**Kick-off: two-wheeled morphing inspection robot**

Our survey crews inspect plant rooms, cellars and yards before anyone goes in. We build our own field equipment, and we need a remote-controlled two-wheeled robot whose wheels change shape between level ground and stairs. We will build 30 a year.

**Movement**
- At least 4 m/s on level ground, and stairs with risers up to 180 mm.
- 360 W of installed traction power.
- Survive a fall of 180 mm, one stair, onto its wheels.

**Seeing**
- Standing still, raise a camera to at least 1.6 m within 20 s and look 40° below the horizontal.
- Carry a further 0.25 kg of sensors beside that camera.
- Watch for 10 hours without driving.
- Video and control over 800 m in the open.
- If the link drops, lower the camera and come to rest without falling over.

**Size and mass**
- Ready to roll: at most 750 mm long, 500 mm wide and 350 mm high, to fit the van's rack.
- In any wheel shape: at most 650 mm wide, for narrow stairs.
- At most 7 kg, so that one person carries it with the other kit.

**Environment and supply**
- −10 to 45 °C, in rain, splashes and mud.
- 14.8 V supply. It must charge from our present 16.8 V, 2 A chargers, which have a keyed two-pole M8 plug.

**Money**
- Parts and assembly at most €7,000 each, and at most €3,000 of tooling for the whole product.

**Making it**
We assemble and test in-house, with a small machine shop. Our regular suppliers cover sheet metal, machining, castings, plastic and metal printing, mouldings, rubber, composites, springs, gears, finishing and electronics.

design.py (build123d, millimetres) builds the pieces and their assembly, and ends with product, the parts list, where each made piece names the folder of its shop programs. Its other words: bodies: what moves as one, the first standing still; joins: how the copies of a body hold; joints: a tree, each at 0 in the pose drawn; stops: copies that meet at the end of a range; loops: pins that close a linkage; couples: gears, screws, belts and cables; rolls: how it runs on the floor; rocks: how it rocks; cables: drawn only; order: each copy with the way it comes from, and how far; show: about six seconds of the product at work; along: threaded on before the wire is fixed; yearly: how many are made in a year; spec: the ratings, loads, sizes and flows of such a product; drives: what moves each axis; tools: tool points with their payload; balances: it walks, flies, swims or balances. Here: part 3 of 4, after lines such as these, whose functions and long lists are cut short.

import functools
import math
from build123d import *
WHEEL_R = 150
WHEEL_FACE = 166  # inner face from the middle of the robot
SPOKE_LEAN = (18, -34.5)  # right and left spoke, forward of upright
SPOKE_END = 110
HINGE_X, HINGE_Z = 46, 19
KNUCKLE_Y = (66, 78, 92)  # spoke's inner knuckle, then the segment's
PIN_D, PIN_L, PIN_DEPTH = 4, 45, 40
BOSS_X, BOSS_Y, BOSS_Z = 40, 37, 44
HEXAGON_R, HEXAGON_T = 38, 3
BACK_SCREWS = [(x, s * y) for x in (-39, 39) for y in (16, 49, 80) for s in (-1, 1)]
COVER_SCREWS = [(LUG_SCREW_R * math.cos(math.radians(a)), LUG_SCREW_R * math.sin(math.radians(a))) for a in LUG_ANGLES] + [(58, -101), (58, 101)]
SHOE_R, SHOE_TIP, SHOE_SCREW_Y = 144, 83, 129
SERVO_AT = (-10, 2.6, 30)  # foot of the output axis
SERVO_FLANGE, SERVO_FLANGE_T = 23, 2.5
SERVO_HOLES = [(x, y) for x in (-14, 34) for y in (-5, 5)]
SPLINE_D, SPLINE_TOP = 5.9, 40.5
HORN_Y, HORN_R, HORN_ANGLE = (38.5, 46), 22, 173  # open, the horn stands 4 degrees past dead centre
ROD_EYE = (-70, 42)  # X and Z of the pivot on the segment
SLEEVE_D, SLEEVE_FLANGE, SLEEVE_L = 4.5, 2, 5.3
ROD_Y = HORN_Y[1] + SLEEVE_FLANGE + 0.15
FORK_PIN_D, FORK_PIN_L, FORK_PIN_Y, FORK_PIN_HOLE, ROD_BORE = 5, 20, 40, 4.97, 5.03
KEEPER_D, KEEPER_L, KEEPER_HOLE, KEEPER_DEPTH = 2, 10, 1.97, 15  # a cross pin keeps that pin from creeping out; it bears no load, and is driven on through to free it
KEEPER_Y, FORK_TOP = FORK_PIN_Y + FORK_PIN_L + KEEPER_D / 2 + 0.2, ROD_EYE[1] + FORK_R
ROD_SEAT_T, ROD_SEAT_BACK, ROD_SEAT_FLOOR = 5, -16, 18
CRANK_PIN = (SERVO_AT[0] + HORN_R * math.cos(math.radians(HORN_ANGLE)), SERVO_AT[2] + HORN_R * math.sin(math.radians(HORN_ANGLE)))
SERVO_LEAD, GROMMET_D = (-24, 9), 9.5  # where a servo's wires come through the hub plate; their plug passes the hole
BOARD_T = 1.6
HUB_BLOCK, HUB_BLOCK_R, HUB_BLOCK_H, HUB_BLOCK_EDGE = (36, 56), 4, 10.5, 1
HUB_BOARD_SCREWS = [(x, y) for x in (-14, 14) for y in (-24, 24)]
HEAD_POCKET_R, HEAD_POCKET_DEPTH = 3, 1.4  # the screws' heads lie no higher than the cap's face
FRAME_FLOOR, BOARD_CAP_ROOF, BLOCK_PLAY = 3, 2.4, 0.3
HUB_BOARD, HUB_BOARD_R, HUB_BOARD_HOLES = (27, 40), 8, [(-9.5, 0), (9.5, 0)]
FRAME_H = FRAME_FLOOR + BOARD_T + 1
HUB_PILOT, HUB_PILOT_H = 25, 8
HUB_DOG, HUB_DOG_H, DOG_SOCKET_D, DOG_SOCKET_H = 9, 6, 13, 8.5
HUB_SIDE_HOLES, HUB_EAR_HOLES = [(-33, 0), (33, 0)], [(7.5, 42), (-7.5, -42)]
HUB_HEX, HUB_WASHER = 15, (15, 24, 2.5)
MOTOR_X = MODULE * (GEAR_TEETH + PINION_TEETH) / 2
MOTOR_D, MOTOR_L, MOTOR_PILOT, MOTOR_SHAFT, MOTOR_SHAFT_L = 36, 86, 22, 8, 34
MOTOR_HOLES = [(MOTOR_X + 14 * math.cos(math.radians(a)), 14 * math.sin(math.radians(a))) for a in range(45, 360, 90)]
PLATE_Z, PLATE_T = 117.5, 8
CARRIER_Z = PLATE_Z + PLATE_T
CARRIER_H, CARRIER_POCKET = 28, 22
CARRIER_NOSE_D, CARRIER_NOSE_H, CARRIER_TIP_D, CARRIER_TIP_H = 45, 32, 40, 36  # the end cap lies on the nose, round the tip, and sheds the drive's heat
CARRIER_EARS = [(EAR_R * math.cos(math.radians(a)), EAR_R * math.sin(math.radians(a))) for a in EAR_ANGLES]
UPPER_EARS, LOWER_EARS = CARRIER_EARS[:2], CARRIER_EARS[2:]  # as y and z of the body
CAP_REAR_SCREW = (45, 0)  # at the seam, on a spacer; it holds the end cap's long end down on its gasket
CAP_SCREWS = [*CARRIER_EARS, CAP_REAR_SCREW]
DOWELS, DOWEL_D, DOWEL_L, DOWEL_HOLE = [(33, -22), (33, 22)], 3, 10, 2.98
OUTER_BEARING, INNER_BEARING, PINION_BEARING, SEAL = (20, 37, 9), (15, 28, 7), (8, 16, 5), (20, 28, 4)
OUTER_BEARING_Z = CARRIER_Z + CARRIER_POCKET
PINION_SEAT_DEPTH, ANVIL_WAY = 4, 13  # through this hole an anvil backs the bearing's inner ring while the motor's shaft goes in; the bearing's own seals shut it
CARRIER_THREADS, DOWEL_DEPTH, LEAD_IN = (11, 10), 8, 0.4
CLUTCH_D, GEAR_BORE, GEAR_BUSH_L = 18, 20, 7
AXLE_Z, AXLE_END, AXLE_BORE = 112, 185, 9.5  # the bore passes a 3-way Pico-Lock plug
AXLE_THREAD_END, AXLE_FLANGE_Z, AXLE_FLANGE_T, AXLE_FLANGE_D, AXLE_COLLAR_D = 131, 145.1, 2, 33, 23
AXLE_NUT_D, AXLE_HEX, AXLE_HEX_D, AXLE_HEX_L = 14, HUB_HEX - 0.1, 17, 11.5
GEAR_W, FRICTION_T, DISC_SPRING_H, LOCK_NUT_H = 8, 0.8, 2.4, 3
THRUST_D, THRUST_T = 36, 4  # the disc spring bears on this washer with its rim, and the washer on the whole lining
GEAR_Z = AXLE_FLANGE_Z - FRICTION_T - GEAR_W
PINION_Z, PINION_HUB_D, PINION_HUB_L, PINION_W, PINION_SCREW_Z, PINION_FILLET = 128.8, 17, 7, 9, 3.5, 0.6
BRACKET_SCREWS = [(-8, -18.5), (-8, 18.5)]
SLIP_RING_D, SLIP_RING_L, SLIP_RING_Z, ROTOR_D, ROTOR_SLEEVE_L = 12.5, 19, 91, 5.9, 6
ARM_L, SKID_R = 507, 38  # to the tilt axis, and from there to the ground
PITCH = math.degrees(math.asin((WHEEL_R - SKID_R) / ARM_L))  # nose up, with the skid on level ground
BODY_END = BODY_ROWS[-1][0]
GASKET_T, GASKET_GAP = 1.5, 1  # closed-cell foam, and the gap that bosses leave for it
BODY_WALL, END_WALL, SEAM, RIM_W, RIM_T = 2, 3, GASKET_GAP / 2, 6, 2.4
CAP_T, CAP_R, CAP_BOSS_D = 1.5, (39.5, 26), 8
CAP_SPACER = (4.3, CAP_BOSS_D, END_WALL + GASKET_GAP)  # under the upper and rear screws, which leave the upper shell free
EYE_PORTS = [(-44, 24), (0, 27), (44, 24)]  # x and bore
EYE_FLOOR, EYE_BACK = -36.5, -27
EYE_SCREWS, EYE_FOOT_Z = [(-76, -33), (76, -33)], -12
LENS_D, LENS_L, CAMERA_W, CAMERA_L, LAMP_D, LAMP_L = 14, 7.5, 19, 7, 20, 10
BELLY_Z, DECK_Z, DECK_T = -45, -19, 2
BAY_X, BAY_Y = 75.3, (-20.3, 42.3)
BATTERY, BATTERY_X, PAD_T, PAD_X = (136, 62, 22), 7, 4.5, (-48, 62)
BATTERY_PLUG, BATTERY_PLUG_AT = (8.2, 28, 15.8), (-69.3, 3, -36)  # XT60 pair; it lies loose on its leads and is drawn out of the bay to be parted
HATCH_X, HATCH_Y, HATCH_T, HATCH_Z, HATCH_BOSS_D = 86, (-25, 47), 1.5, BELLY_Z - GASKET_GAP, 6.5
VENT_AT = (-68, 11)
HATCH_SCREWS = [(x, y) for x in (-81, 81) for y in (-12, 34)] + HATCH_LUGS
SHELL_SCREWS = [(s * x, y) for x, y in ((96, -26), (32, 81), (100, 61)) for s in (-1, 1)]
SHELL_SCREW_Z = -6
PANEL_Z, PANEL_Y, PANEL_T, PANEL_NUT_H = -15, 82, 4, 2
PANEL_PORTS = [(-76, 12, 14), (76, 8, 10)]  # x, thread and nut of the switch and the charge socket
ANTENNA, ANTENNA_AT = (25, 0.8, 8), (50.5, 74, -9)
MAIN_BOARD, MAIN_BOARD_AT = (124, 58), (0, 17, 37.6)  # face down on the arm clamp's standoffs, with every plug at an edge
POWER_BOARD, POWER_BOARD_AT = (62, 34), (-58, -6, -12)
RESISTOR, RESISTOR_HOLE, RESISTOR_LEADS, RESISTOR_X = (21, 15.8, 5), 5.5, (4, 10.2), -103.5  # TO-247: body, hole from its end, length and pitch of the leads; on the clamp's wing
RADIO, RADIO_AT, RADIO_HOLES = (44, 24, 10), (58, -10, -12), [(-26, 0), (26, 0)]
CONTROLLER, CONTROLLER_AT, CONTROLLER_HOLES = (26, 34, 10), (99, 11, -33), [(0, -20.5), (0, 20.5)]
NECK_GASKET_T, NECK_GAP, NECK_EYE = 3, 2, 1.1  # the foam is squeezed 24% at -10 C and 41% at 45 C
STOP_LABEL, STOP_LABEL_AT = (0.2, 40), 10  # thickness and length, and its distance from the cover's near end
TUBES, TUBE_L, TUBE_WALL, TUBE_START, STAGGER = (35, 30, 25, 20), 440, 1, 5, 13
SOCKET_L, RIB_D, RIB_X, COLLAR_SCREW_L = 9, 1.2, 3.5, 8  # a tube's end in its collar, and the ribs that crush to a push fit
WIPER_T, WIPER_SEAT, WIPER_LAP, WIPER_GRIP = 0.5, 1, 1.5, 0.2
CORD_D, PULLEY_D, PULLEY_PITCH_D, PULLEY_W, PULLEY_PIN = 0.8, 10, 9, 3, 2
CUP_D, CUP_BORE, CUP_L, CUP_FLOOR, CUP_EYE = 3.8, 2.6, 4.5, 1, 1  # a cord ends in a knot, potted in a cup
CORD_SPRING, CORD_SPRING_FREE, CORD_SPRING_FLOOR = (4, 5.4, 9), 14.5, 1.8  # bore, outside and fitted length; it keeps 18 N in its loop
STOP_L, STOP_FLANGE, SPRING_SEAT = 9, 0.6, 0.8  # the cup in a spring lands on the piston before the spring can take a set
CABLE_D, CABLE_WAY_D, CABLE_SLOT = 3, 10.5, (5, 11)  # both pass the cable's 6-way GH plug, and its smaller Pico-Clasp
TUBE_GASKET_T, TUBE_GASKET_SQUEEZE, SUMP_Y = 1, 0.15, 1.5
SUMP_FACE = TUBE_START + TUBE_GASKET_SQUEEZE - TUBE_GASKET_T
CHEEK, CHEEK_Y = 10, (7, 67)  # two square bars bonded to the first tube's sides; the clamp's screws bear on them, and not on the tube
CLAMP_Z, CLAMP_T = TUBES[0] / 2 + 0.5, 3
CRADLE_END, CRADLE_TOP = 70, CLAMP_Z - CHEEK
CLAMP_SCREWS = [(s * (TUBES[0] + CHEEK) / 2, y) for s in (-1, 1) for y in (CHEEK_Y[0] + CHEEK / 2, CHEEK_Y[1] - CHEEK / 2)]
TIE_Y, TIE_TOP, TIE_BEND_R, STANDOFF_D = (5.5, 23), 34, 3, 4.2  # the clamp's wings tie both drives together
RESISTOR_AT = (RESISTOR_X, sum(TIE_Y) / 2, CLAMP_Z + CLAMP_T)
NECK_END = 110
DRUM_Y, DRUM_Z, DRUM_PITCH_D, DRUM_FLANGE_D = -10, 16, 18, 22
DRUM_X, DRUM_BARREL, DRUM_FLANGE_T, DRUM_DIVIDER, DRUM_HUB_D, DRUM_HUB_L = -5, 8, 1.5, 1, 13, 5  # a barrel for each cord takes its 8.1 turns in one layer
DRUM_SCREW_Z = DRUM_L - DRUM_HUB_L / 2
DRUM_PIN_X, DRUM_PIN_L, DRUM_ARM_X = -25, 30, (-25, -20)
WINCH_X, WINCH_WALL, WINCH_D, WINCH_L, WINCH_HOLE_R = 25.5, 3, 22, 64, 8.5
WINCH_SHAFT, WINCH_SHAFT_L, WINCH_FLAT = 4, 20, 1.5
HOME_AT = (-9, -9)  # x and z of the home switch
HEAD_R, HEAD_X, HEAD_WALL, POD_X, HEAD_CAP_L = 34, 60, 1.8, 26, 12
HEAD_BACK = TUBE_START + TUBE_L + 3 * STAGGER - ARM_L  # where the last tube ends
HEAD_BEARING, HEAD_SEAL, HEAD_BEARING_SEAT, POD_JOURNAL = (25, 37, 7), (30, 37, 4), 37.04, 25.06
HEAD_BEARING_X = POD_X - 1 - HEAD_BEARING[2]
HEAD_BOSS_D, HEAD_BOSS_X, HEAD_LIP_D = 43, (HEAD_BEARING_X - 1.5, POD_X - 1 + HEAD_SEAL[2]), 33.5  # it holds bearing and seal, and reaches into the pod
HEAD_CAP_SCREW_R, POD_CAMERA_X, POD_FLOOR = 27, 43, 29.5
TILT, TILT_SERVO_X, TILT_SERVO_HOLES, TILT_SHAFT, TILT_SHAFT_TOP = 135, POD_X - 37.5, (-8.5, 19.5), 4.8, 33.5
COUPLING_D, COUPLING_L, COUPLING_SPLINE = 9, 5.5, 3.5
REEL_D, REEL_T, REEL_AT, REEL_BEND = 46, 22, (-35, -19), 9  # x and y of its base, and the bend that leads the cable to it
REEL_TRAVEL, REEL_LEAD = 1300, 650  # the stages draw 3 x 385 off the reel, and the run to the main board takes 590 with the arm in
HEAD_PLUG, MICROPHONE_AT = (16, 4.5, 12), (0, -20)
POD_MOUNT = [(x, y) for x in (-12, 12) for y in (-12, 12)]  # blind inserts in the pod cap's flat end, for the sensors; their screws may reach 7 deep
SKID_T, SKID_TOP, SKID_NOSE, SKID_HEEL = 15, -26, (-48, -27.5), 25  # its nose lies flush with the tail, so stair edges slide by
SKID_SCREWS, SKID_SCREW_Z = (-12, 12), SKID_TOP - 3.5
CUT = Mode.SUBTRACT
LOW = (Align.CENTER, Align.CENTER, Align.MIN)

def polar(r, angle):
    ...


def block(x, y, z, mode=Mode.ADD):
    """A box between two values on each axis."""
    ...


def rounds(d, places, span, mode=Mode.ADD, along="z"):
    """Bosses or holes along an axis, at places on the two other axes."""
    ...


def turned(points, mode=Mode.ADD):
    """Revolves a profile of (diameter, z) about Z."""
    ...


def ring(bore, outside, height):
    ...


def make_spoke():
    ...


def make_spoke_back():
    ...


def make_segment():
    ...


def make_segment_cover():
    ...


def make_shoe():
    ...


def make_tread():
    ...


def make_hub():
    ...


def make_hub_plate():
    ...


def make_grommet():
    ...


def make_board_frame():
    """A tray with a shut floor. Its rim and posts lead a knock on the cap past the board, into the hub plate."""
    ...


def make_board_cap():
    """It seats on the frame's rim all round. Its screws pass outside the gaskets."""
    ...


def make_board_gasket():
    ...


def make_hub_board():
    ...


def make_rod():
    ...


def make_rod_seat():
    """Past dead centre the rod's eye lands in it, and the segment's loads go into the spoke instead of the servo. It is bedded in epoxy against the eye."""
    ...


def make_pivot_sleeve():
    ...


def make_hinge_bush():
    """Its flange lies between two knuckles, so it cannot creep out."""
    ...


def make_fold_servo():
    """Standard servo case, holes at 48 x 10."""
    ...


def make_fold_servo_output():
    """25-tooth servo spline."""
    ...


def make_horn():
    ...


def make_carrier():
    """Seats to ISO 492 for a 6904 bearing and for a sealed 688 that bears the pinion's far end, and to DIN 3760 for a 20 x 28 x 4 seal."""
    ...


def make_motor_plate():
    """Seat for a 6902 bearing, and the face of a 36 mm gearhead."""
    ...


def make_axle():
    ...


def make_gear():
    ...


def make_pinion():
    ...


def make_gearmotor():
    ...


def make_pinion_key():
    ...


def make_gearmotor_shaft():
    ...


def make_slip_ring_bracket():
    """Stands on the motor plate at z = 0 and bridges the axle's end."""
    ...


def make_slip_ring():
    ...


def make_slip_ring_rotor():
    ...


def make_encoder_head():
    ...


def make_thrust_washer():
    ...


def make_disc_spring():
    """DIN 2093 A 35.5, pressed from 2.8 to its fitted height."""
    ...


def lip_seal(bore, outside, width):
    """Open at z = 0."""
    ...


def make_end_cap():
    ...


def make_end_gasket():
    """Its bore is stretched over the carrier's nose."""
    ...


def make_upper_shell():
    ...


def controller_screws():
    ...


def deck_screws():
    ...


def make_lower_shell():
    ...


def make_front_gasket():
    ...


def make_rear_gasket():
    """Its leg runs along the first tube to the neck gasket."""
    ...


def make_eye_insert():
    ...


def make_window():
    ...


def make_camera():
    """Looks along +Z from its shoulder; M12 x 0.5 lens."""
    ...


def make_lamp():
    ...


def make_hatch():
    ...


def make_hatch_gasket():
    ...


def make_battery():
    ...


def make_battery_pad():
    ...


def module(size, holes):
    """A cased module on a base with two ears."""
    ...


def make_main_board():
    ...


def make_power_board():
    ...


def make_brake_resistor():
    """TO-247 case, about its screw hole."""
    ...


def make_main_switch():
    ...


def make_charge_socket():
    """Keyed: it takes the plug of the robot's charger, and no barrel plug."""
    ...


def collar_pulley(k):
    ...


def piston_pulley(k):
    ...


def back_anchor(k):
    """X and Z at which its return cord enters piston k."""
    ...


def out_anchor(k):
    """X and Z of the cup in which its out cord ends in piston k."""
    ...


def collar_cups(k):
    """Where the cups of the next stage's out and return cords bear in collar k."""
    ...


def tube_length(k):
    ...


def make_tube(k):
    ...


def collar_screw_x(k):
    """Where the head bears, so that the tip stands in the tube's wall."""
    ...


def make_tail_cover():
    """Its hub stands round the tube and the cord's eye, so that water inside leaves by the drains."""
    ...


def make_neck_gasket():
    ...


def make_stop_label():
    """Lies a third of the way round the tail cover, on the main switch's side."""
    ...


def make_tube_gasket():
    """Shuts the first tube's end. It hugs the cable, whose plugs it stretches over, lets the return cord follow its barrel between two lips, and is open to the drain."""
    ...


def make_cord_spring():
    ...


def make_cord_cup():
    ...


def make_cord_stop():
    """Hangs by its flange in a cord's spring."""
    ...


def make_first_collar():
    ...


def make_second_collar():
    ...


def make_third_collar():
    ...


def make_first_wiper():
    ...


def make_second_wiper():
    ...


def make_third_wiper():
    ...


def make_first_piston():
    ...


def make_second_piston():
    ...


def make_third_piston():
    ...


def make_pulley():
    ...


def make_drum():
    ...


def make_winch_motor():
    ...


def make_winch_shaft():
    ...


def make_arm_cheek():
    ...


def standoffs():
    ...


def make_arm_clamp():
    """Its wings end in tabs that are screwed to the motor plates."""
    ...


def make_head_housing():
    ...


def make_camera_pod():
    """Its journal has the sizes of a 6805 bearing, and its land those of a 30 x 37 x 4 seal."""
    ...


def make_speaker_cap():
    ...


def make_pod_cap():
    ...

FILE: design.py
def make_skid():
    """A straight ramp from its nose, tangent to an arc about the tilt axis."""
    nose, heel = Vector(SKID_NOSE), (SKID_HEEL, -math.sqrt(SKID_R ** 2 - SKID_HEEL ** 2))
    tangent = polar(SKID_R, math.degrees(math.atan2(nose.Y, nose.X) + math.acos(SKID_R / nose.length)))
    screws = [(y, SKID_T / 2) for y in SKID_SCREWS]
    with BuildPart() as skid:
        with BuildSketch():
            with BuildLine():
                Polyline(heel, (SKID_HEEL, SKID_TOP), (nose.X, SKID_TOP), nose, tangent)
                ThreePointArc(tangent, (0, -SKID_R), heel)
            make_face()
        extrude(amount=SKID_T)
        rounds(3.4, screws, (-SKID_R, SKID_TOP), CUT, "y")
        rounds(6, screws, (-SKID_R, SKID_SCREW_Z), CUT, "y")
    return skid.part


def make_cable_reel():
    """A spring winds the cable in through the nozzle."""
    nozzle = HEAD_BACK + 2.5 + REEL_BEND - REEL_AT[1]
    with BuildPart() as reel:
        Cylinder(REEL_D / 2, REEL_T, align=LOW)
        fillet(reel.edges().filter_by(GeomType.CIRCLE), 2)
        rounds(7, [(0, nozzle)], (0, REEL_D / 2 + 2), along="x")
        rounds(CABLE_D + 0.2, [(0, nozzle)], (REEL_D / 2 - 2, REEL_D / 2 + 2), CUT, "x")
    return reel.part


def make_tilt_servo():
    with BuildPart() as servo:
        block((-6, 17), (-6, 6), (0, 19.5))
        block((-5.5, 16.5), (-6, 6), (19.5, 24))
        block((-11, 22), (-6, 6), (18, 20))
        rounds(2.4, [(x, 0) for x in TILT_SERVO_HOLES], (18, 20), CUT)
        rounds(TILT_SHAFT + 0.1, [(0, 0)], (18, 24), CUT)
    return servo.part


def make_tilt_servo_output():
    """20-tooth micro servo spline."""
    with BuildPart() as output:
        rounds(TILT_SHAFT, [(0, 0)], (18.1, TILT_SHAFT_TOP))
        rounds(2, [(0, 0)], (27, TILT_SHAFT_TOP), CUT)
    return output.part


def make_tilt_coupling():
    """Sits on the spline, and is bonded in the pod once that lies on its bearing."""
    with BuildPart() as coupling:
        turned([(TILT_SHAFT, -COUPLING_SPLINE), (COUPLING_D, -COUPLING_SPLINE), (COUPLING_D, COUPLING_L - COUPLING_SPLINE), (2.2, COUPLING_L - COUPLING_SPLINE), (2.2, 0), (TILT_SHAFT, 0)])
    return coupling.part


def brick(size):
    with BuildPart() as part:
        Box(*size)
    return part.part


def disc(d, height):
    with BuildPart() as part:
        Cylinder(d / 2, height, align=LOW)
    return part.part


# ---------------------------------------------------------------- Standard parts
def screw(d, length, head_d, head_h, key, domed=True):
    """A screw with a hexagon socket, or with a cross recess where key is 0."""
    crown = [(head_d, 0.15 * head_h), (0.9 * head_d, 0.45 * head_h), (0.55 * head_d, head_h)] if domed else [(head_d, 0.9 * head_h), (0.9 * head_d, head_h)]
    with BuildPart() as part:
        turned([(0, -length), (0.77 * d, -length), (d, 0.12 * d - length), (d, 0), (head_d, 0), *crown, (0, head_h)])
        with BuildSketch(Plane.XY.offset(head_h)):
            if key:
                RegularPolygon(key / 2, 6, major_radius=False)
            else:
                Rectangle(0.5 * head_d, 0.12 * head_d)
                Rectangle(0.12 * head_d, 0.5 * head_d)
        extrude(amount=-0.6 * head_h, mode=CUT)
    return part.part


def button_screw(d, length):
    return screw(d, length, *{2.5: (4.7, 1.4, 1.5), 3: (5.7, 1.65, 2), 4: (7.6, 2.2, 2.5)}[d])


def cap_screw(d, length):
    return screw(d, length, *{2: (3.8, 2, 1.5), 3: (5.5, 3, 2.5), 4: (7, 4, 3)}[d], domed=False)


def tapping_screw(d, length):
    return screw(d, length, 1.9 * d, 0.83 * d, 0)


def set_screw(d, length):
    with BuildPart() as part:
        turned([(0, -length), (0.77 * d, -length), (d, 0.12 * d - length), (d, 0), (0, 0)])
        with BuildSketch():
            RegularPolygon(d / 4, 6, major_radius=False)
        extrude(amount=-1.5, mode=CUT)
    return part.part


def insert(d, length):
    with BuildPart() as part:
        turned([(d, 0), (d + 1, 0), (d + 1, -length), (d, -length)])
    return part.part


def nut(d, flats, height):
    with BuildPart() as part:
        with BuildSketch():
            RegularPolygon(flats / 2, 6, major_radius=False)
            Circle(d / 2, mode=CUT)
        extrude(amount=height)
    return part.part


def dowel(d, length):
    with BuildPart() as part:
        turned([(0, 0), (0.8 * d, 0), (d, 0.1 * d), (d, length - 0.1 * d), (0.8 * d, length), (0, length)])
    return part.part


def bearing_ring(size, outer):
    bore, outside, width = size
    split = bore + 0.32 * (outside - bore)
    return ring(split + 0.2, outside, width) if outer else ring(bore, split, width)


# ---------------------------------------------------------------- Places
X, Y, Z = (1, 0, 0), (0, 1, 0), (0, 0, 1)
MINUS_X, MINUS_Y, DOWN = (-1, 0, 0), (0, -1, 0), (0, 0, -1)


def at(point, z_dir=Z, x_dir=None):
    return Location(Plane(origin=point, z_dir=z_dir, x_dir=x_dir or (Y if z_dir[0] else X)))


def on(frames, *places):
    """Each place in each frame."""
    return [frame * place for frame in frames for place in places or [Location()]]


def pattern(points, height, z_dir=Z):
    return [at((x, y, height), z_dir) for x, y in points]


def at_ears(ears, x, facing):
    """At these ears of both drives, facing outward (1) or inward (-1)."""
    return [BODY * at((s * x, y, z), (s * facing, 0, 0)) for s in (-1, 1) for y, z in ears]


def copies(piece, places):
    return [place * piece for place in places]


BODY = Pos(0, 0, WHEEL_R) * Rot(-PITCH, 0, 0)
HEAD = BODY * Pos(0, ARM_L, 0)
DRIVES = [BODY * at((0, 0, 0), (s, 0, 0)) for s in (-1, 1)]
WHEELS = [Pos(s * WHEEL_FACE, 0, WHEEL_R) * Rot(lean, 0, 0) * at((0, 0, 0), (s, 0, 0), (0, s, 0)) for s, lean in zip((-1, 1), SPOKE_LEAN)]
AXLES = [wheel * Pos(0, 0, -WHEEL_FACE) for wheel in WHEELS]
BLOCK_SEAMS = on(WHEELS, Pos(0, 0, BOSS_Z + FRAME_H))
FOLDS = on(WHEELS, Rot(0, 0, 0), Rot(0, 0, 180))
SEGMENTS = on(FOLDS, Rot(0, 0, 180))
SERVOS = on(FOLDS, at(SERVO_AT, Y))
MOTORS = on(DRIVES, Pos(MOTOR_X, 0, PLATE_Z))
TUBE_Y = [TUBE_START + k * STAGGER for k in range(4)]
COLLAR_Y = [y + TUBE_L for y in TUBE_Y[:3]]
PULLEY_AT = [(x, start + y, z) for start, (x, y, z) in [*[(COLLAR_Y[k], collar_pulley(k)) for k in range(3)], *[(TUBE_Y[k], piston_pulley(k)) for k in (1, 2)]]]
WINCH = BODY * at((WINCH_X, DRUM_Y, DRUM_Z), MINUS_X, Z)
DRUM = BODY * at((DRUM_X, DRUM_Y, DRUM_Z), X, Z)
TILT_SERVO = HEAD * at((TILT_SERVO_X, 0, 0), X, DOWN)
HEAD_CAPS = on([HEAD], at((-HEAD_X, 0, 0), MINUS_X, DOWN), at((HEAD_X, 0, 0), X, Z))
PANEL = [BODY * at((x, PANEL_Y, PANEL_Z), Y) for x, *_ in PANEL_PORTS]
RIMS = on([BODY * Pos(0, 0, GASKET_T / 2 - SEAM)], Rot(0, 0, 0), Rot(0, 180, 0))
WIPERS = [BODY * at((0, y + STAGGER - WIPER_SEAT, 0), Y) for y in COLLAR_Y]
COLLAR_SIDES = [BODY * at((s * collar_screw_x(k), y + SOCKET_L / 2, 0), (s, 0, 0)) for k, y in enumerate(COLLAR_Y) for s in (-1, 1)]
CORD_SEATS = [BODY * at((back_anchor(k)[0], TUBE_Y[k - 1] + 0.5 + CORD_SPRING_FLOOR, back_anchor(k)[1]), Y) for k in (1, 2, 3)]
PISTON_CUPS = [(out_anchor(k)[0], TUBE_Y[k - 1] + 0.5 + CUP_L, out_anchor(k)[1]) for k in (1, 2, 3)]
COLLAR_CUPS = [(x, COLLAR_Y[k] + y, z) for k in (0, 1) for x, y, z in collar_cups(k)]
REEL = HEAD * at((*REEL_AT, 0), Y)
HEAD_PLUG_AT = (REEL_AT[0], REEL_AT[1] + REEL_T + HEAD_PLUG[1] / 2, 0)
THRUST_Z = GEAR_Z - FRICTION_T - THRUST_T
CLUTCH_Z = THRUST_Z - DISC_SPRING_H
PINION_BEARING_Z = OUTER_BEARING_Z + PINION_SEAT_DEPTH - PINION_BEARING[2]

if __name__ == "__main__":
    cover_screw, short_screw, m3_insert = tapping_screw(2.9, 9.5), tapping_screw(2.9, 8), insert(3, 6)
    assembly = Compound(children=[
        BODY * make_lower_shell(),  # Lower shell-1
        BODY * make_upper_shell(),  # Upper shell-1
        *copies(make_front_gasket(), RIMS),  # Front gasket
        *copies(make_rear_gasket(), RIMS),  # Rear gasket
        *copies(m3_insert, on([BODY], *pattern(SHELL_SCREWS, 0, DOWN))),  # Shell insert
        *copies(button_screw(3, 12), on([BODY], *pattern(SHELL_SCREWS, SHELL_SCREW_Z, DOWN))),  # Shell screw, thread lock
        BODY * make_eye_insert(),  # Eye insert-1
        *copies(cover_screw, on([BODY], *pattern(EYE_SCREWS, EYE_FOOT_Z + 2.5))),  # Eye screw
        *copies(make_window(), on([BODY], *[at((x, EYE_FLOOR, 0), Y) for x, _ in EYE_PORTS]) + on([HEAD], at((POD_CAMERA_X, POD_FLOOR, 0), Y))),  # Window
        *copies(make_camera(), on([BODY], at((0, EYE_BACK, 0), MINUS_Y)) + on([HEAD], at((POD_CAMERA_X, POD_FLOOR - LENS_L - 0.5, 0), Y))),  # Camera
        *copies(make_lamp(), on([BODY], *[at((x, EYE_BACK, 0), MINUS_Y) for x, _ in EYE_PORTS if x])),  # Lamp
        BODY * Pos(BATTERY_X, sum(BAY_Y) / 2, DECK_Z - DECK_T - BATTERY[2]) * make_battery(),  # Battery-1
        BODY * Pos(BATTERY_PLUG_AT) * brick(BATTERY_PLUG),  # Battery plug-1
        *copies(make_battery_pad(), on([BODY], *[Pos(x, sum(BAY_Y) / 2, HATCH_Z) for x in PAD_X])),  # Battery pad
        BODY * Pos(0, 0, HATCH_Z - HATCH_T) * make_hatch(),  # Hatch-1
        BODY * Pos(0, 0, HATCH_Z) * make_hatch_gasket(),  # Hatch gasket-1
        BODY * Pos(*VENT_AT, HATCH_Z) * disc(12, 0.4),  # Vent-1
        *copies(m3_insert, on([BODY], *pattern(HATCH_SCREWS, HATCH_Z, DOWN))),  # Hatch insert
        *copies(button_screw(3, 8), on([BODY], *pattern(HATCH_SCREWS, HATCH_Z - HATCH_T, DOWN))),  # Hatch screw
        BODY * at(MAIN_BOARD_AT, DOWN) * make_main_board(),  # Main board-1
        *copies(button_screw(3, 8), on([BODY], *pattern(standoffs(), MAIN_BOARD_AT[2]))),  # Main board screw, thread lock
        BODY * Pos(POWER_BOARD_AT) * make_power_board(),  # Power board-1
        BODY * Pos(RADIO_AT) * module(RADIO, RADIO_HOLES),  # Radio-1
        *copies(short_screw, on([BODY], *pattern(deck_screws(), POWER_BOARD_AT[2] + BOARD_T))),  # Deck screw
        *copies(module(CONTROLLER, CONTROLLER_HOLES), on([BODY], *[Pos(s * CONTROLLER_AT[0], *CONTROLLER_AT[1:]) for s in (-1, 1)])),  # Motor controller
        *copies(short_screw, on([BODY], *pattern(controller_screws(), CONTROLLER_AT[2] + BOARD_T))),  # Controller screw
        *copies(brick(ANTENNA), on([BODY], *[Pos(s * ANTENNA_AT[0], ANTENNA_AT[1] - ANTENNA[1] / 2, ANTENNA_AT[2]) for s in (-1, 1)])),  # Antenna
        PANEL[0] * make_main_switch(),  # Main switch-1
        PANEL[0] * Pos(0, 0, -PANEL_T - PANEL_NUT_H) * nut(*PANEL_PORTS[0][1:], PANEL_NUT_H),  # Switch nut-1
        PANEL[1] * make_charge_socket(),  # Charge socket-1
        PANEL[1] * Pos(0, 0, -PANEL_T - PANEL_NUT_H) * nut(*PANEL_PORTS[1][1:], PANEL_NUT_H),  # Socket nut-1

        *copies(make_carrier(), on(DRIVES, Pos(0, 0, CARRIER_Z))),  # Bearing carrier
        *copies(make_motor_plate(), on(DRIVES, Pos(0, 0, PLATE_Z))),  # Motor plate
        *copies(dowel(DOWEL_D, DOWEL_L), on(DRIVES, *pattern(DOWELS, CARRIER_Z - 4))),  # Carrier dowel
        *copies(cap_screw(4, 16), at_ears(CARRIER_EARS[1:], PLATE_Z, -1)),  # Plate screw, thread lock
        *copies(cap_screw(4, 20), at_ears(CARRIER_EARS[:1], PLATE_Z - CLAMP_T, -1)),  # Tie screw, thread lock
        *copies(bearing_ring(OUTER_BEARING, True), on(DRIVES, Pos(0, 0, OUTER_BEARING_Z))),  # Wheel bearing outer ring
        *copies(bearing_ring(OUTER_BEARING, False), on(AXLES, Pos(0, 0, OUTER_BEARING_Z))),  # Wheel bearing inner ring
        *copies(bearing_ring(INNER_BEARING, True), on(DRIVES, Pos(0, 0, CARRIER_Z - INNER_BEARING[2]))),  # Plate bearing outer ring
        *copies(bearing_ring(INNER_BEARING, False), on(AXLES, Pos(0, 0, CARRIER_Z - INNER_BEARING[2]))),  # Plate bearing inner ring
        *copies(bearing_ring(PINION_BEARING, True), on(DRIVES, Pos(MOTOR_X, 0, PINION_BEARING_Z))),  # Pinion bearing outer ring
        *copies(bearing_ring(PINION_BEARING, False), on(DRIVES, Pos(MOTOR_X, 0, PINION_BEARING_Z))),  # Pinion bearing inner ring
        *copies(lip_seal(*SEAL), on(DRIVES, Pos(0, 0, CARRIER_Z + CARRIER_TIP_H - SEAL[2]))),  # Shaft seal
        *copies(make_axle(), on(AXLES, Pos(0, 0, AXLE_Z))),  # Axle
        *copies(make_gear(), on(DRIVES, Pos(0, 0, GEAR_Z))),  # Gear
        *copies(ring(CLUTCH_D + 0.04, GEAR_BORE, GEAR_BUSH_L), on(DRIVES, Pos(0, 0, GEAR_Z + (GEAR_W - GEAR_BUSH_L) / 2))),  # Gear bush
        *copies(ring(CLUTCH_D + 0.1, AXLE_FLANGE_D, FRICTION_T), on(AXLES, Pos(0, 0, GEAR_Z + GEAR_W), Pos(0, 0, GEAR_Z - FRICTION_T))),  # Clutch friction washer
        *copies(make_thrust_washer(), on(AXLES, Pos(0, 0, THRUST_Z))),  # Clutch thrust washer
        *copies(make_disc_spring(), on(AXLES, Pos(0, 0, CLUTCH_Z))),  # Clutch disc spring
        *copies(nut(CLUTCH_D, 24, LOCK_NUT_H), on(AXLES, Pos(0, 0, CLUTCH_Z - LOCK_NUT_H))),  # Clutch nut
        *copies(make_gearmotor(), MOTORS),  # Wheel gearmotor
        *copies(make_gearmotor_shaft(), MOTORS),  # Wheel gearmotor shaft
        *copies(button_screw(3, 14), on(DRIVES, *pattern(MOTOR_HOLES, CARRIER_Z))),  # Motor screw, thread lock
        *copies(make_pinion(), on(DRIVES, Pos(MOTOR_X, 0, PINION_Z))),  # Pinion
        *copies(make_pinion_key(), MOTORS),  # Pinion key
        *copies(set_screw(4, 4), on(DRIVES, at((MOTOR_X, MOTOR_SHAFT / 2 + 4, PINION_Z + PINION_SCREW_Z), Y))),  # Pinion set screw, thread lock
        *copies(ring(INNER_BEARING[0] + 0.06, 21, 4), on(AXLES, Pos(0, 0, AXLE_Z + 0.5))),  # Encoder magnet
        *copies(make_encoder_head(), on(DRIVES, Pos(0, 0, PLATE_Z))),  # Axle encoder
        *copies(make_slip_ring_bracket(), on(DRIVES, Pos(0, 0, PLATE_Z))),  # Slip ring bracket
        *copies(button_screw(3, 8), on(DRIVES, *pattern(BRACKET_SCREWS, PLATE_Z - 3, DOWN))),  # Bracket screw, thread lock
        *copies(make_slip_ring(), on(DRIVES, Pos(0, 0, SLIP_RING_Z))),  # Slip ring
        *copies(make_slip_ring_rotor(), on(AXLES, Pos(0, 0, SLIP_RING_Z))),  # Slip ring rotor
        *copies(ring(ROTOR_D, AXLE_BORE, ROTOR_SLEEVE_L), on(AXLES, Pos(0, 0, AXLE_Z))),  # Rotor sleeve
        *copies(ring(*CAP_SPACER), at_ears([*UPPER_EARS, CAP_REAR_SCREW], BODY_END - END_WALL, 1)),  # Cap spacer
        *copies(make_end_gasket(), on(DRIVES, Pos(0, 0, BODY_END + GASKET_GAP - GASKET_T))),  # End gasket
        *copies(make_end_cap(), on(DRIVES, Pos(0, 0, BODY_END + GASKET_GAP))),  # End cap
        *copies(button_screw(4, 12), on(DRIVES, *pattern(CAP_SCREWS, BODY_END + GASKET_GAP + CAP_T))),  # End cap screw, thread lock
        *copies(make_hub(), WHEELS),  # Hub
        *copies(ring(*HUB_WASHER), on(WHEELS, Pos(0, 0, HUB_PILOT_H))),  # Hub washer
        *copies(nut(AXLE_NUT_D, 21, 7), on(WHEELS, Pos(0, 0, HUB_PILOT_H + HUB_WASHER[2]))),  # Hub nut, thread lock

        *copies(make_spoke_back(), WHEELS),  # Spoke back
        *copies(make_spoke(), WHEELS),  # Spoke
        *copies(cover_screw, on(WHEELS, *pattern(BACK_SCREWS, 0, DOWN))),  # Spoke screw
        *copies(ring(4.3, 9, 0.5), on(WHEELS, *pattern(HUB_EAR_HOLES, DOG_SOCKET_H))),  # Wave washer
        *copies(button_screw(4, 12), on(WHEELS, *pattern(HUB_EAR_HOLES, DOG_SOCKET_H + 0.5))),  # Short wheel screw
        *copies(button_screw(4, 45), on(WHEELS, *pattern(HUB_SIDE_HOLES, BOSS_Z))),  # Long wheel screw, thread lock
        *copies(make_hub_plate(), on(WHEELS, Pos(0, 0, BOSS_Z - HEXAGON_T))),  # Hub plate
        *copies(make_grommet(), on(FOLDS, Pos(*SERVO_LEAD, BOSS_Z - HEXAGON_T))),  # Grommet
        *copies(make_board_frame(), on(WHEELS, Pos(0, 0, BOSS_Z))),  # Board frame
        *copies(make_hub_board(), on(WHEELS, Pos(0, 0, BOSS_Z + FRAME_FLOOR))),  # Hub board
        *copies(tapping_screw(2.2, 6), on(WHEELS, *pattern(HUB_BOARD_HOLES, BOSS_Z + FRAME_FLOOR + BOARD_T))),  # Frame screw
        *copies(make_board_gasket(), on(BLOCK_SEAMS, at((0, 0, 0), DOWN), at((0, 0, 0), Z))),  # Board gasket
        *copies(make_board_cap(), BLOCK_SEAMS),  # Board cap
        *copies(button_screw(2.5, 12), on(WHEELS, *pattern(HUB_BOARD_SCREWS, BOSS_Z + HUB_BLOCK_H - HEAD_POCKET_DEPTH))),  # Hub board screw, thread lock
        *copies(make_shoe(), FOLDS),  # Shoe
        *copies(make_tread(), FOLDS),  # Tread
        *copies(tapping_screw(4.2, 22), on(FOLDS, at((0, SHOE_SCREW_Y, 6), DOWN))),  # Shoe screw
        *copies(make_fold_servo(), SERVOS),  # Fold servo
        *copies(make_fold_servo_output(), SERVOS),  # Fold servo output
        *copies(cover_screw, on(SERVOS, *pattern(SERVO_HOLES, SERVO_FLANGE + SERVO_FLANGE_T))),  # Servo screw
        *copies(make_horn(), on(FOLDS, at((SERVO_AT[0], HORN_Y[0], SERVO_AT[2]), Y, (CRANK_PIN[0] - SERVO_AT[0], 0, CRANK_PIN[1] - SERVO_AT[2])))),  # Horn
        *copies(button_screw(3, 8), on(FOLDS, at((SERVO_AT[0], HORN_Y[1], SERVO_AT[2]), Y))),  # Horn screw, thread lock
        *copies(make_rod(), on(FOLDS, at((CRANK_PIN[0], ROD_Y, CRANK_PIN[1]), Y, (ROD_EYE[0] - CRANK_PIN[0], 0, ROD_EYE[1] - CRANK_PIN[1])))),  # Rod
        *copies(make_rod_seat(), on(FOLDS, at((0, ROD_Y + ROD_SEAT_T, 0), MINUS_Y))),  # Rod seat
        *copies(make_pivot_sleeve(), on(FOLDS, at((CRANK_PIN[0], HORN_Y[1], CRANK_PIN[1]), Y))),  # Pivot sleeve
        *copies(button_screw(3, 10), on(FOLDS, at((CRANK_PIN[0], HORN_Y[1] + SLEEVE_L, CRANK_PIN[1]), Y))),  # Crank screw, thread lock
        *copies(dowel(FORK_PIN_D, FORK_PIN_L), on(FOLDS, at((ROD_EYE[0], FORK_PIN_Y, ROD_EYE[1]), Y))),  # Fork pin
        *copies(dowel(KEEPER_D, KEEPER_L), on(FOLDS, at((ROD_EYE[0], KEEPER_Y, FORK_TOP - 0.5), DOWN))),  # Fork cross pin
        *copies(make_segment(), SEGMENTS),  # Segment
        *copies(make_segment_cover(), SEGMENTS),  # Segment cover
        *copies(cover_screw, on(SEGMENTS, *pattern(COVER_SCREWS, 0, DOWN))),  # Segment screw
        *copies(make_hinge_bush(), on(SEGMENTS, *[at((HINGE_X, s * KNUCKLE_Y[1], HINGE_Z), (0, s, 0)) for s in (-1, 1)])),  # Hinge bush
        *copies(dowel(PIN_D, PIN_L), on(SEGMENTS, *[at((HINGE_X, s * (SPOKE_END - PIN_DEPTH), HINGE_Z), (0, s, 0)) for s in (-1, 1)])),  # Hinge pin

        WINCH * make_winch_motor(),  # Winch gearmotor-1
        WINCH * make_winch_shaft(),  # Winch gearmotor shaft-1
        *copies(cap_screw(2, 6), on([WINCH], *pattern([(-WINCH_HOLE_R, 0), (WINCH_HOLE_R, 0)], WINCH_WALL))),  # Winch screw, thread lock
        DRUM * make_drum(),  # Drum-1
        BODY * at((DRUM_PIN_X, DRUM_Y, DRUM_Z), X) * dowel(WINCH_SHAFT, DRUM_PIN_L),  # Drum pin-1
        DRUM * at((WINCH_FLAT + 5, 0, DRUM_SCREW_Z), X) * set_screw(3, 5),  # Drum set screw, thread lock-1
        BODY * Pos(HOME_AT[0], SUMP_Y - 3.5, HOME_AT[1]) * brick((10, 7, 6)),  # Home switch-1
        BODY * at((HOME_AT[0], TUBE_START + 0.5, HOME_AT[1]), Y) * disc(4, 2),  # Home magnet-1
        BODY * Pos(0, 0, CLAMP_Z) * make_arm_clamp(),  # Arm clamp-1
        *copies(make_arm_cheek(), on([BODY], *[Pos(x, sum(CHEEK_Y) / 2, CLAMP_Z - CHEEK / 2) for x, _ in CLAMP_SCREWS[::2]])),  # Arm cheek
        *copies(ring(3, STANDOFF_D, MAIN_BOARD_AT[2] - BOARD_T - CLAMP_Z), on([BODY], *pattern(standoffs(), CLAMP_Z))),  # Standoff
        BODY * Pos(RESISTOR_AT) * make_brake_resistor(),  # Brake resistor-1
        BODY * Pos(RESISTOR_AT) * Pos(0, 0, RESISTOR[2]) * button_screw(3, 8),  # Resistor screw, thread lock-1
        *copies(m3_insert, on([BODY], *pattern(CLAMP_SCREWS, CRADLE_TOP))),  # Clamp insert
        *copies(button_screw(3, 20), on([BODY], *pattern(CLAMP_SCREWS, CLAMP_Z + CLAMP_T))),  # Clamp screw, thread lock
        BODY * at((0, SUMP_FACE, 0), Y) * make_tube_gasket(),  # Tube gasket-1
        BODY * Pos(0, TUBE_Y[0], 0) * make_tube(0),  # First tube-1
        BODY * Pos(0, TUBE_Y[1], 0) * make_tube(1),  # Second tube-1
        BODY * Pos(0, TUBE_Y[2], 0) * make_tube(2),  # Third tube-1
        BODY * Pos(0, TUBE_Y[3], 0) * make_tube(3),  # Fourth tube-1

        BODY * Pos(0, COLLAR_Y[0], 0) * make_first_collar(),  # First collar-1
        BODY * Pos(0, COLLAR_Y[1], 0) * make_second_collar(),  # Second collar-1
        BODY * Pos(0, COLLAR_Y[2], 0) * make_third_collar(),  # Third collar-1
        *copies(tapping_screw(2.9, COLLAR_SCREW_L), COLLAR_SIDES),  # Collar screw
        WIPERS[0] * make_first_wiper(),  # First wiper-1
        WIPERS[1] * make_second_wiper(),  # Second wiper-1
        WIPERS[2] * make_third_wiper(),  # Third wiper-1
        BODY * Pos(0, TUBE_Y[1], 0) * make_first_piston(),  # First piston-1
        BODY * Pos(0, TUBE_Y[2], 0) * make_second_piston(),  # Second piston-1
        BODY * Pos(0, TUBE_Y[3], 0) * make_third_piston(),  # Third piston-1
        *copies(make_cord_spring(), CORD_SEATS),  # Cord spring
        *copies(make_cord_stop(), on(CORD_SEATS, Pos(0, 0, CORD_SPRING[2] + STOP_FLANGE - STOP_L))),  # Cord stop
        *copies(make_cord_cup(), on([BODY], *[at(p, MINUS_Y) for p in PISTON_CUPS + COLLAR_CUPS])),  # Cord cup
        *copies(make_pulley(), on([BODY], *[at(p, X) for p in PULLEY_AT])),  # Pulley
        *copies(dowel(PULLEY_PIN, 10), on([BODY], *[at(p, X) * Pos(0, 0, -5) for p in PULLEY_AT])),  # Pulley pin
        BODY * at((0, NECK_END + NECK_GAP, 0), Y) * make_tail_cover(),  # Tail cover-1
        BODY * at((0, NECK_END + NECK_GAP - NECK_GASKET_T, 0), Y) * make_neck_gasket(),  # Neck gasket-1
        BODY * at((0, NECK_END + NECK_GAP + STOP_LABEL_AT, 0), Y) * make_stop_label(),  # Stop label-1

        HEAD * make_head_housing(),  # Head housing-1
        REEL * make_cable_reel(),  # Cable reel-1
        HEAD * Pos(HEAD_PLUG_AT) * brick(HEAD_PLUG),  # Head plug-1
        HEAD * make_camera_pod(),  # Camera pod-1
        HEAD_CAPS[0] * make_speaker_cap(),  # Speaker cap-1
        HEAD_CAPS[1] * make_pod_cap(),  # Pod cap-1
        *copies(m3_insert, on(HEAD_CAPS[1:], *pattern(POD_MOUNT, HEAD_CAP_L))),  # Mount insert
        *copies(cover_screw, on(HEAD_CAPS, *pattern([(-HEAD_CAP_SCREW_R, 0), (HEAD_CAP_SCREW_R, 0)], 2.5))),  # Head cap screw
        HEAD_CAPS[0] * Pos(0, 0, HEAD_CAP_L - HEAD_WALL - 5) * disc(28, 5),  # Speaker-1
        HEAD_CAPS[0] * Pos(*MICROPHONE_AT, HEAD_CAP_L - HEAD_WALL - 5) * disc(6, 5),  # Microphone-1
        HEAD * at((HEAD_BEARING_X, 0, 0), X) * bearing_ring(HEAD_BEARING, True),  # Tilt bearing outer ring-1
        HEAD * at((HEAD_BEARING_X, 0, 0), X) * bearing_ring(HEAD_BEARING, False),  # Tilt bearing inner ring-1
        HEAD * at((HEAD_BOSS_X[1], 0, 0), MINUS_X) * lip_seal(HEAD_SEAL[0], HEAD_BEARING_SEAT, HEAD_SEAL[2]),  # Tilt seal-1
        TILT_SERVO * make_tilt_servo(),  # Tilt servo-1
        TILT_SERVO * make_tilt_servo_output(),  # Tilt servo output-1
        *copies(tapping_screw(2.2, 6.5), on([TILT_SERVO], *pattern([(x, 0) for x in TILT_SERVO_HOLES], 18, DOWN))),  # Tilt servo screw
        TILT_SERVO * Pos(0, 0, TILT_SHAFT_TOP) * make_tilt_coupling(),  # Tilt coupling-1
        TILT_SERVO * Pos(0, 0, TILT_SHAFT_TOP + COUPLING_L - COUPLING_SPLINE) * cap_screw(2, 6),  # Pod screw, thread lock-1
        HEAD * at((-SKID_T / 2, 0, 0), X) * make_skid(),  # Skid-1
        *copies(cover_screw, on([HEAD], *[at((0, y, SKID_SCREW_Z), DOWN) for y in SKID_SCREWS])),  # Skid screw
    ])


# ---------------------------------------------------------------- Product
def spot(frame, x=0, y=0, z=0):
    return [round(v, 3) for v in (frame * Pos(x, y, z)).position]


def way(frame, direction):
    return [round(v, 6) for v in (frame * Pos(direction)).position - frame.position]


def named(piece, count=1, lot=0):
    """The names of one lot of count copies."""
    return [f"{piece}-{lot * count + k + 1}" for k in range(count)]


def each(pieces, lot):
    """The names that one wheel, drive or fold takes: a piece, or (piece, count)."""
    return [name for p in pieces for name in (named(p, 1, lot) if isinstance(p, str) else named(*p, lot))]


def put(names, frame=None, direction=Z, travel=30):
    names = [names] if isinstance(names, str) else names
    return {"put": names, "from": way(frame, direction), "travel": travel} if frame else {"put": names}


def group(name, *steps):
    return {"group": name, "steps": list(steps)}


def made(name, material, finish, **more):
    return {name: {"folder": name.lower().replace(" ", "_"), "material": material, "finish": finish, **more}}


def thread(male, d, pitch, start, end):
    return {"male": male, "d": d, "pitch": pitch, "from": list(start), "to": list(end)}


GREY, SLATE, BLACK, BLUE = "#76727a plastic", "#59616d paint", "#1c1c1e plastic", "#1493c8 anodised aluminium"
ANODISED = "#161618 anodised aluminium"
ALUMINIUM, SHEET = "aluminium 6061-T6", "aluminium 5052-H32"
WHEEL_MOTOR = "brushless DC motor 36 mm, 14.8 V 180 W 6500 rpm, with 12:1 gearhead, encoder and winding thermistor"
WINCH_MOTOR = "DC motor 22 mm, 12 V 6 W, with 231:1 gearhead, encoder, power-off brake and suppression capacitors"
FOLD_SERVO = "waterproof metal-geared servo 40 x 20, 14.8 V, 3.2 N m at a stall current of 1.5 A, 270 degrees, with position encoder"
TILT_UNIT = "metal-geared micro servo 23 x 12, 6 V, 0.45 N m, 270 degrees, with position encoder"
SLIP_UNIT = "capsule slip ring 12.5 mm, 6 ways of 2 A"
WHEEL_BEARING = "sealed deep groove ball bearing 6904, 20 x 37 x 9"
STANDARD = {
    "INSERT M3x6": ["Shell insert", "Hatch insert", "Clamp insert", "Mount insert"],
    "STANDOFF M3x18": ["Standoff"],
    "ISO7380 M3x8": ["Hatch screw", "Main board screw, thread lock", "Bracket screw, thread lock", "Horn screw, thread lock", "Resistor screw, thread lock"],
    "ISO7380 M3x10": ["Crank screw, thread lock"],
    "ISO7380 M3x14": ["Motor screw, thread lock"],
    "ISO7380 M3x20": ["Clamp screw, thread lock"],
    "ISO7380 M4x12": ["Short wheel screw"],
    "ISO7380 M4x45": ["Long wheel screw, thread lock"],
    "ISO7380 M2.5x12": ["Hub board screw, thread lock"],
    "ISO4762 M4x16": ["Plate screw, thread lock"],
    "ISO4762 M4x20": ["Tie screw, thread lock"],
    "ISO4762 M2x6": ["Winch screw, thread lock", "Pod screw, thread lock"],
    "ISO4026 M4x4": ["Pinion set screw, thread lock"],
    "ISO4026 M3x5": ["Drum set screw, thread lock"],
    "TAPPING 2.9x9.5": ["Eye screw", "Spoke screw", "Servo screw", "Segment screw", "Head cap screw", "Skid screw"],
    "TAPPING 2.9x8": ["Deck screw", "Controller screw", "Collar screw"],
    "TAPPING 2.2x6.5": ["Tilt servo screw"],
    "TAPPING 2.2x6": ["Frame screw"],
    "TAPPING 4.2x22": ["Shoe screw"],
    "ISO2338 3x10": ["Carrier dowel"],
    "ISO2338 4x30": ["Drum pin"],
    "ISO2338 4x45": ["Hinge pin"],
    "ISO2338 2x10": ["Pulley pin", "Fork cross pin"],
    "DIN137 M4": ["Wave washer"],
    "ISO4035 M14x1": ["Hub nut, thread lock"],
    "BEARING 6902": ["Plate bearing outer ring", "Plate bearing inner ring"],
    "BEARING 688": ["Pinion bearing outer ring", "Pinion bearing inner ring"],
    "BEARING 6805": ["Tilt bearing outer ring", "Tilt bearing inner ring"],
    "MAGNET 4x2": ["Home magnet"],
}
ORDINALS, SIDES = ("First", "Second", "Third", "Fourth"), ("right", "left")
FOLD_NAMES = [f"{side} {which}" for side in SIDES for which in ("rear", "front")]

pieces = {
    **made("Lower shell", "PA12", SLATE), **made("Upper shell", "PA12", SLATE), **made("Eye insert", "PA12", "#a3b0a8 paint"),
    **{k: v for n in ("Front", "Rear", "End", "Hatch", "Neck", "Board") for k, v in made(f"{n} gasket", "foam", "black foam").items()}, **made("Window", "acrylic", "clear"),
    **made("Hatch", SHEET, "#8b8d90 anodised aluminium"), **made("Battery pad", "foam", "black foam"), **made("End cap", SHEET, ANODISED),
    **made("Main board", "FR4", "green plastic"), **made("Power board", "FR4", "green plastic"), **made("Hub board", "FR4", "black plastic"),
    **made("Bearing carrier", ALUMINIUM, "aluminium",
           threads=[*[thread(False, 4, 0.7, (x, y, a), (x, y, b)) for x, y in CARRIER_EARS for a, b in ((0, CARRIER_THREADS[0]), (CARRIER_H, CARRIER_H - CARRIER_THREADS[1]))],
                    thread(False, 4, 0.7, (*CAP_REAR_SCREW, CARRIER_H), (*CAP_REAR_SCREW, CARRIER_POCKET))]),
    **made("Motor plate", ALUMINIUM, "aluminium"),
    **made("Axle", "stainless steel 303", "stainless steel", threads=[thread(True, CLUTCH_D, 1, (0, 0, CARRIER_Z - AXLE_Z), (0, 0, AXLE_THREAD_END - AXLE_Z)),
                                                                      thread(True, AXLE_NUT_D, 1, (0, 0, WHEEL_FACE + HUB_PILOT_H + 1 - AXLE_Z), (0, 0, AXLE_END - AXLE_Z))]),
    **made("Gear", "alloy steel 42CrMo4", "steel"), **made("Pinion", "alloy steel 42CrMo4", "steel"), **made("Slip ring bracket", "PA12", BLACK),
    **made("Clutch thrust washer", "stainless steel 304", "stainless steel"), **made("Hinge bush", "acetal (POM)", "black plastic"),
    **made("Hub", ALUMINIUM, BLUE), **made("Spoke", "PA12", GREY), **made("Spoke back", "PA12", GREY), **made("Segment", "PA12", GREY), **made("Segment cover", "PA12", GREY),
    **made("Shoe", "PA12", "#403e3c plastic"), **made("Tread", "rubber CR", "#45423d rubber"), **made("Hub plate", SHEET, ANODISED), **made("Board frame", "PA12", BLACK),
    **made("Board cap", "PA12", BLACK),
    **made("Rod", "stainless steel 304", "stainless steel"), **made("Rod seat", SHEET, ANODISED), **made("Pivot sleeve", "brass C360", "brass"),
    **made("Drum", ALUMINIUM, "aluminium"), **made("Arm cheek", ALUMINIUM, ANODISED), **made("Pulley", "acetal (POM)", "black plastic"),
    **made("Arm clamp", SHEET, "aluminium", threads=[thread(False, 3, 0.5, *[(*RESISTOR_AT[:2], z) for z in (CLAMP_T, 0)])]),
    **made("Cord stop", "stainless steel 303", "stainless steel"), **made("Cord cup", "stainless steel 303", "stainless steel"),
    **made("Cord spring", "stainless steel 304", "stainless steel"), **made("Tube gasket", "rubber EPDM", "black rubber"),
    **{k: v for n in ORDINALS[:3] for part in ("collar", "piston") for k, v in made(f"{n} {part}", "PA12", SLATE if part == "collar" else BLACK).items()},
    **{k: v for n in ORDINALS[:3] for k, v in made(f"{n} wiper", "rubber EPDM", "black rubber").items()}, **made("Tail cover", "PA12", SLATE),
    **made("Head housing", "PA12", SLATE), **made("Camera pod", "PA12", SLATE), **made("Speaker cap", "PA12", SLATE), **made("Pod cap", "PA12", SLATE), **made("Skid", "acetal (POM)", "black plastic"),
    **{name: {"bought": standard, **({"finish": "stainless steel"} if standard.startswith(("ISO", "TAPPING")) else {})} for standard, names in STANDARD.items() for name in names},
    **{f"{n} tube": {"bought": f"square carbon fibre tube {side} x {side} x 1, cut to {tube_length(k)}" + ", notched and cross-drilled" * (k < 3), "material": "carbon fibre", "finish": "#202124 plastic",
                     "grams": round((side - 1.8) * 4 * tube_length(k) * 0.00155)} for k, (n, side) in enumerate(zip(ORDINALS, TUBES))},
    **{name: {"bought": f"button head sealing screw M{d} x 12, with an O-ring under its head", "material": "stainless steel 304", "finish": "stainless steel", "grams": grams,
              "threads": [thread(True, d, pitch, (0, 0, 0), (0, 0, -12))]} for name, d, pitch, grams in (("Shell screw, thread lock", 3, 0.5, 0.8), ("End cap screw, thread lock", 4, 0.7, 1.5))},
    "Head plug": {"bought": "keyed 12-way plug and socket, pitch 1.25, with pigtails", "finish": "white plastic", "grams": 2},
    "Cable reel": {"bought": f"spring cable reel 46 mm, pull 3 N, with {(REEL_TRAVEL + REEL_LEAD) / 1000} m of 3 mm cable, {REEL_TRAVEL / 1000} m of it on the spool: four cores of 28 AWG, and eight of 32 AWG in screened pairs",
                   "finish": "black plastic", "grams": 68},
    "Wheel bearing outer ring": {"bought": WHEEL_BEARING, "material": "bearing steel 100Cr6", "finish": "steel", "grams": 23},
    "Wheel bearing inner ring": {"bought": WHEEL_BEARING, "material": "bearing steel 100Cr6", "finish": "steel", "grams": 14},
    "Fork pin": {"bought": "hardened stainless dowel pin ISO 8734, 5 x 20", "material": "stainless steel 420", "finish": "stainless steel", "grams": 3},
    "Hub washer": {"bought": "washer ISO 7092, 15 x 24 x 2.5", "material": "stainless steel 304", "finish": "stainless steel", "grams": 5.4},
    "Cap spacer": {"bought": "spacer 4.3 x 8 x 4", "material": ALUMINIUM, "finish": "aluminium", "grams": 0.4},
    "Gear bush": {"bought": "wrapped bronze plain bush 18 x 20 x 7", "material": "phosphor bronze", "finish": "bronze", "grams": 3.6},
    "Rotor sleeve": {"bought": "silicone tube 5.5 x 10, cut to 6", "material": "silicone", "finish": "black rubber", "grams": 0.4},
    "Tilt coupling": {"bought": "aluminium servo shaft coupling, 20-tooth spline, 9 x 5.5", "material": ALUMINIUM, "finish": "aluminium", "grams": 0.8},
    "Wheel gearmotor": {"bought": WHEEL_MOTOR, "finish": "steel", "grams": 350, "threads": [thread(False, 3, 0.5, (x - MOTOR_X, y, 0), (x - MOTOR_X, y, -7)) for x, y in MOTOR_HOLES]},
    "Wheel gearmotor shaft": {"bought": WHEEL_MOTOR, "finish": "steel", "grams": 17},
    "Winch gearmotor": {"bought": WINCH_MOTOR, "finish": "steel", "grams": 100, "threads": [thread(False, 2, 0.4, (s * WINCH_HOLE_R, 0, 0), (s * WINCH_HOLE_R, 0, -7)) for s in (-1, 1)]},
    "Winch gearmotor shaft": {"bought": WINCH_MOTOR, "finish": "steel", "grams": 3},
    "Fold servo": {"bought": FOLD_SERVO, "finish": "black plastic", "grams": 58},
    "Fold servo output": {"bought": FOLD_SERVO, "finish": "steel", "grams": 3, "threads": [thread(False, 3, 0.5, (0, 0, SPLINE_TOP), (0, 0, SPLINE_TOP - 6))]},
    "Horn": {"bought": "aluminium servo horn, 25-tooth spline, 22 mm", "material": ALUMINIUM, "finish": BLUE, "grams": 6, "threads": [thread(False, 3, 0.5, (HORN_R, 0, 7.5), (HORN_R, 0, 2.5))]},
    "Tilt servo": {"bought": TILT_UNIT, "finish": "black plastic", "grams": 17},
    "Tilt servo output": {"bought": TILT_UNIT, "finish": "steel", "grams": 2, "threads": [thread(False, 2, 0.4, (0, 0, TILT_SHAFT_TOP), (0, 0, 27))]},
    "Slip ring": {"bought": SLIP_UNIT, "finish": "black plastic", "grams": 8},
    "Slip ring rotor": {"bought": SLIP_UNIT, "finish": "black plastic", "grams": 2},
    "Axle encoder": {"bought": "absolute magnetic off-axis encoder head, 3.3 V, PWM output", "finish": "black plastic", "grams": 2},
    "Encoder magnet": {"bought": "diametric ring magnet 21 x 15 x 4", "finish": "steel", "grams": 5},
    "Shaft seal": {"bought": "radial shaft seal 20 x 28 x 4", "material": "rubber NBR", "finish": "black rubber", "grams": 3},
    "Tilt seal": {"bought": "springless radial lip seal 30 x 37 x 4, greased, friction 0.03 N m", "material": "rubber NBR", "finish": "black rubber", "grams": 3},
    "Clutch friction washer": {"bought": "carbon-faced friction washer 18 x 33 x 0.8 for running in oil or grease, friction 0.11", "material": "phenolic laminate", "finish": "black plastic", "grams": 1},
    "Pinion key": {"bought": "parallel key DIN 6885 A 2 x 2 x 12", "material": "steel C45", "finish": "steel", "grams": 0.4},
    "Clutch disc spring": {"bought": "disc spring DIN 2093 A 35.5, 35.5 x 18.3 x 2, set to 3700 N", "material": "spring steel", "finish": "blackened steel", "grams": 11.4},
    "Clutch nut": {"bought": "thin lock nut M18 x 1, 24 across flats, with thread lock", "material": "steel C45", "finish": "steel", "grams": 6, "threads": [thread(False, CLUTCH_D, 1, (0, 0, 0), (0, 0, LOCK_NUT_H))]},
    "Battery": {"bought": "lithium-polymer battery 4S 14.8 V 5 Ah, with protection, balancer, thermistor and cut-off of charging outside 0 to 45 C", "finish": "#25407a plastic", "grams": 420},
    "Battery plug": {"bought": "XT60I plug and socket, 30 A continuous, with a signal pin", "finish": "yellow plastic", "grams": 7},
    "Motor controller": {"bought": "brushless motor controller, 8 to 25 V, 30 A, with encoder and thermistor inputs and a limit on its battery current", "finish": ANODISED, "grams": 22},
    "Brake resistor": {"bought": "thick-film power resistor TO-247, 1.8 ohm 150 W, with an insulated base", "finish": "black plastic", "grams": 5},
    "Radio": {"bought": "digital video, audio and data radio module, 2.4 GHz, 15 V 3 W, with composite and microphone inputs, speaker amplifier and two antenna ports", "finish": "aluminium", "grams": 25},
    "Antenna": {"bought": "self-adhesive 2.4 GHz strip antenna 25 x 8 with U.FL lead", "material": "FR4", "finish": "black plastic", "grams": 1},
    "Main switch": {"bought": "sealed latching push switch 12 mm, 36 V 2 A", "finish": "black plastic", "grams": 8, "threads": [thread(True, 12, 0.75, (0, 0, 0), (0, 0, -12))]},
    "Charge socket": {"bought": "sealed keyed 2-pole socket M8, 3 A, for a 16.8 V 2 A lithium charger", "finish": "stainless steel", "grams": 4, "threads": [thread(True, 8, 0.75, (0, 0, 0), (0, 0, -8))]},
    **{f"{name} nut": {"bought": f"panel nut M{d} x 0.75, {flats} across flats", "material": "brass C360", "finish": "nickel", "grams": d / 12, "threads": [thread(False, d, 0.75, (0, 0, 0), (0, 0, PANEL_NUT_H))]}
       for name, (_, d, flats) in zip(("Switch", "Socket"), PANEL_PORTS)},
    "Camera": {"bought": "video camera 19 x 19 with M12 lens, 5 V 0.6 W", "finish": "black plastic", "grams": 7},
    "Lamp": {"bought": "infrared LED lamp 20 mm with lens and driver, 6 V 1 W", "finish": "black plastic", "grams": 5},
    "Speaker": {"bought": "waterproof speaker 28 mm, 8 ohm 1 W", "finish": "black plastic", "grams": 6},
    "Microphone": {"bought": "waterproof microphone 6 mm with preamplifier, 5 V", "finish": "aluminium", "grams": 0.5},
    "Vent": {"bought": "self-adhesive waterproof membrane vent on a 12 mm PET ring", "material": "PET", "finish": "white plastic", "grams": 0.1},
    "Stop label": {"bought": "laminated polyester label 59 x 40, self-adhesive on rough plastic, printed: Falls when switched off upright. Lay it down first. To stop it upright, hold it by the tail while pressing",
                   "material": "PET", "finish": "yellow plastic", "grams": 0.7},
    "Grommet": {"bought": "slit rubber grommet, bore 4, for a 9.5 hole in 3 mm", "material": "rubber EPDM", "finish": "black rubber", "grams": 0.4},
    "Home switch": {"bought": "Hall-effect home switch, 3.3 V", "finish": "black plastic", "grams": 1},
}

bodies = {"body": ["Lower shell-1"]}
joints, stops, loops, couples, drives, joins, order = [], [], [], [], [], [], []
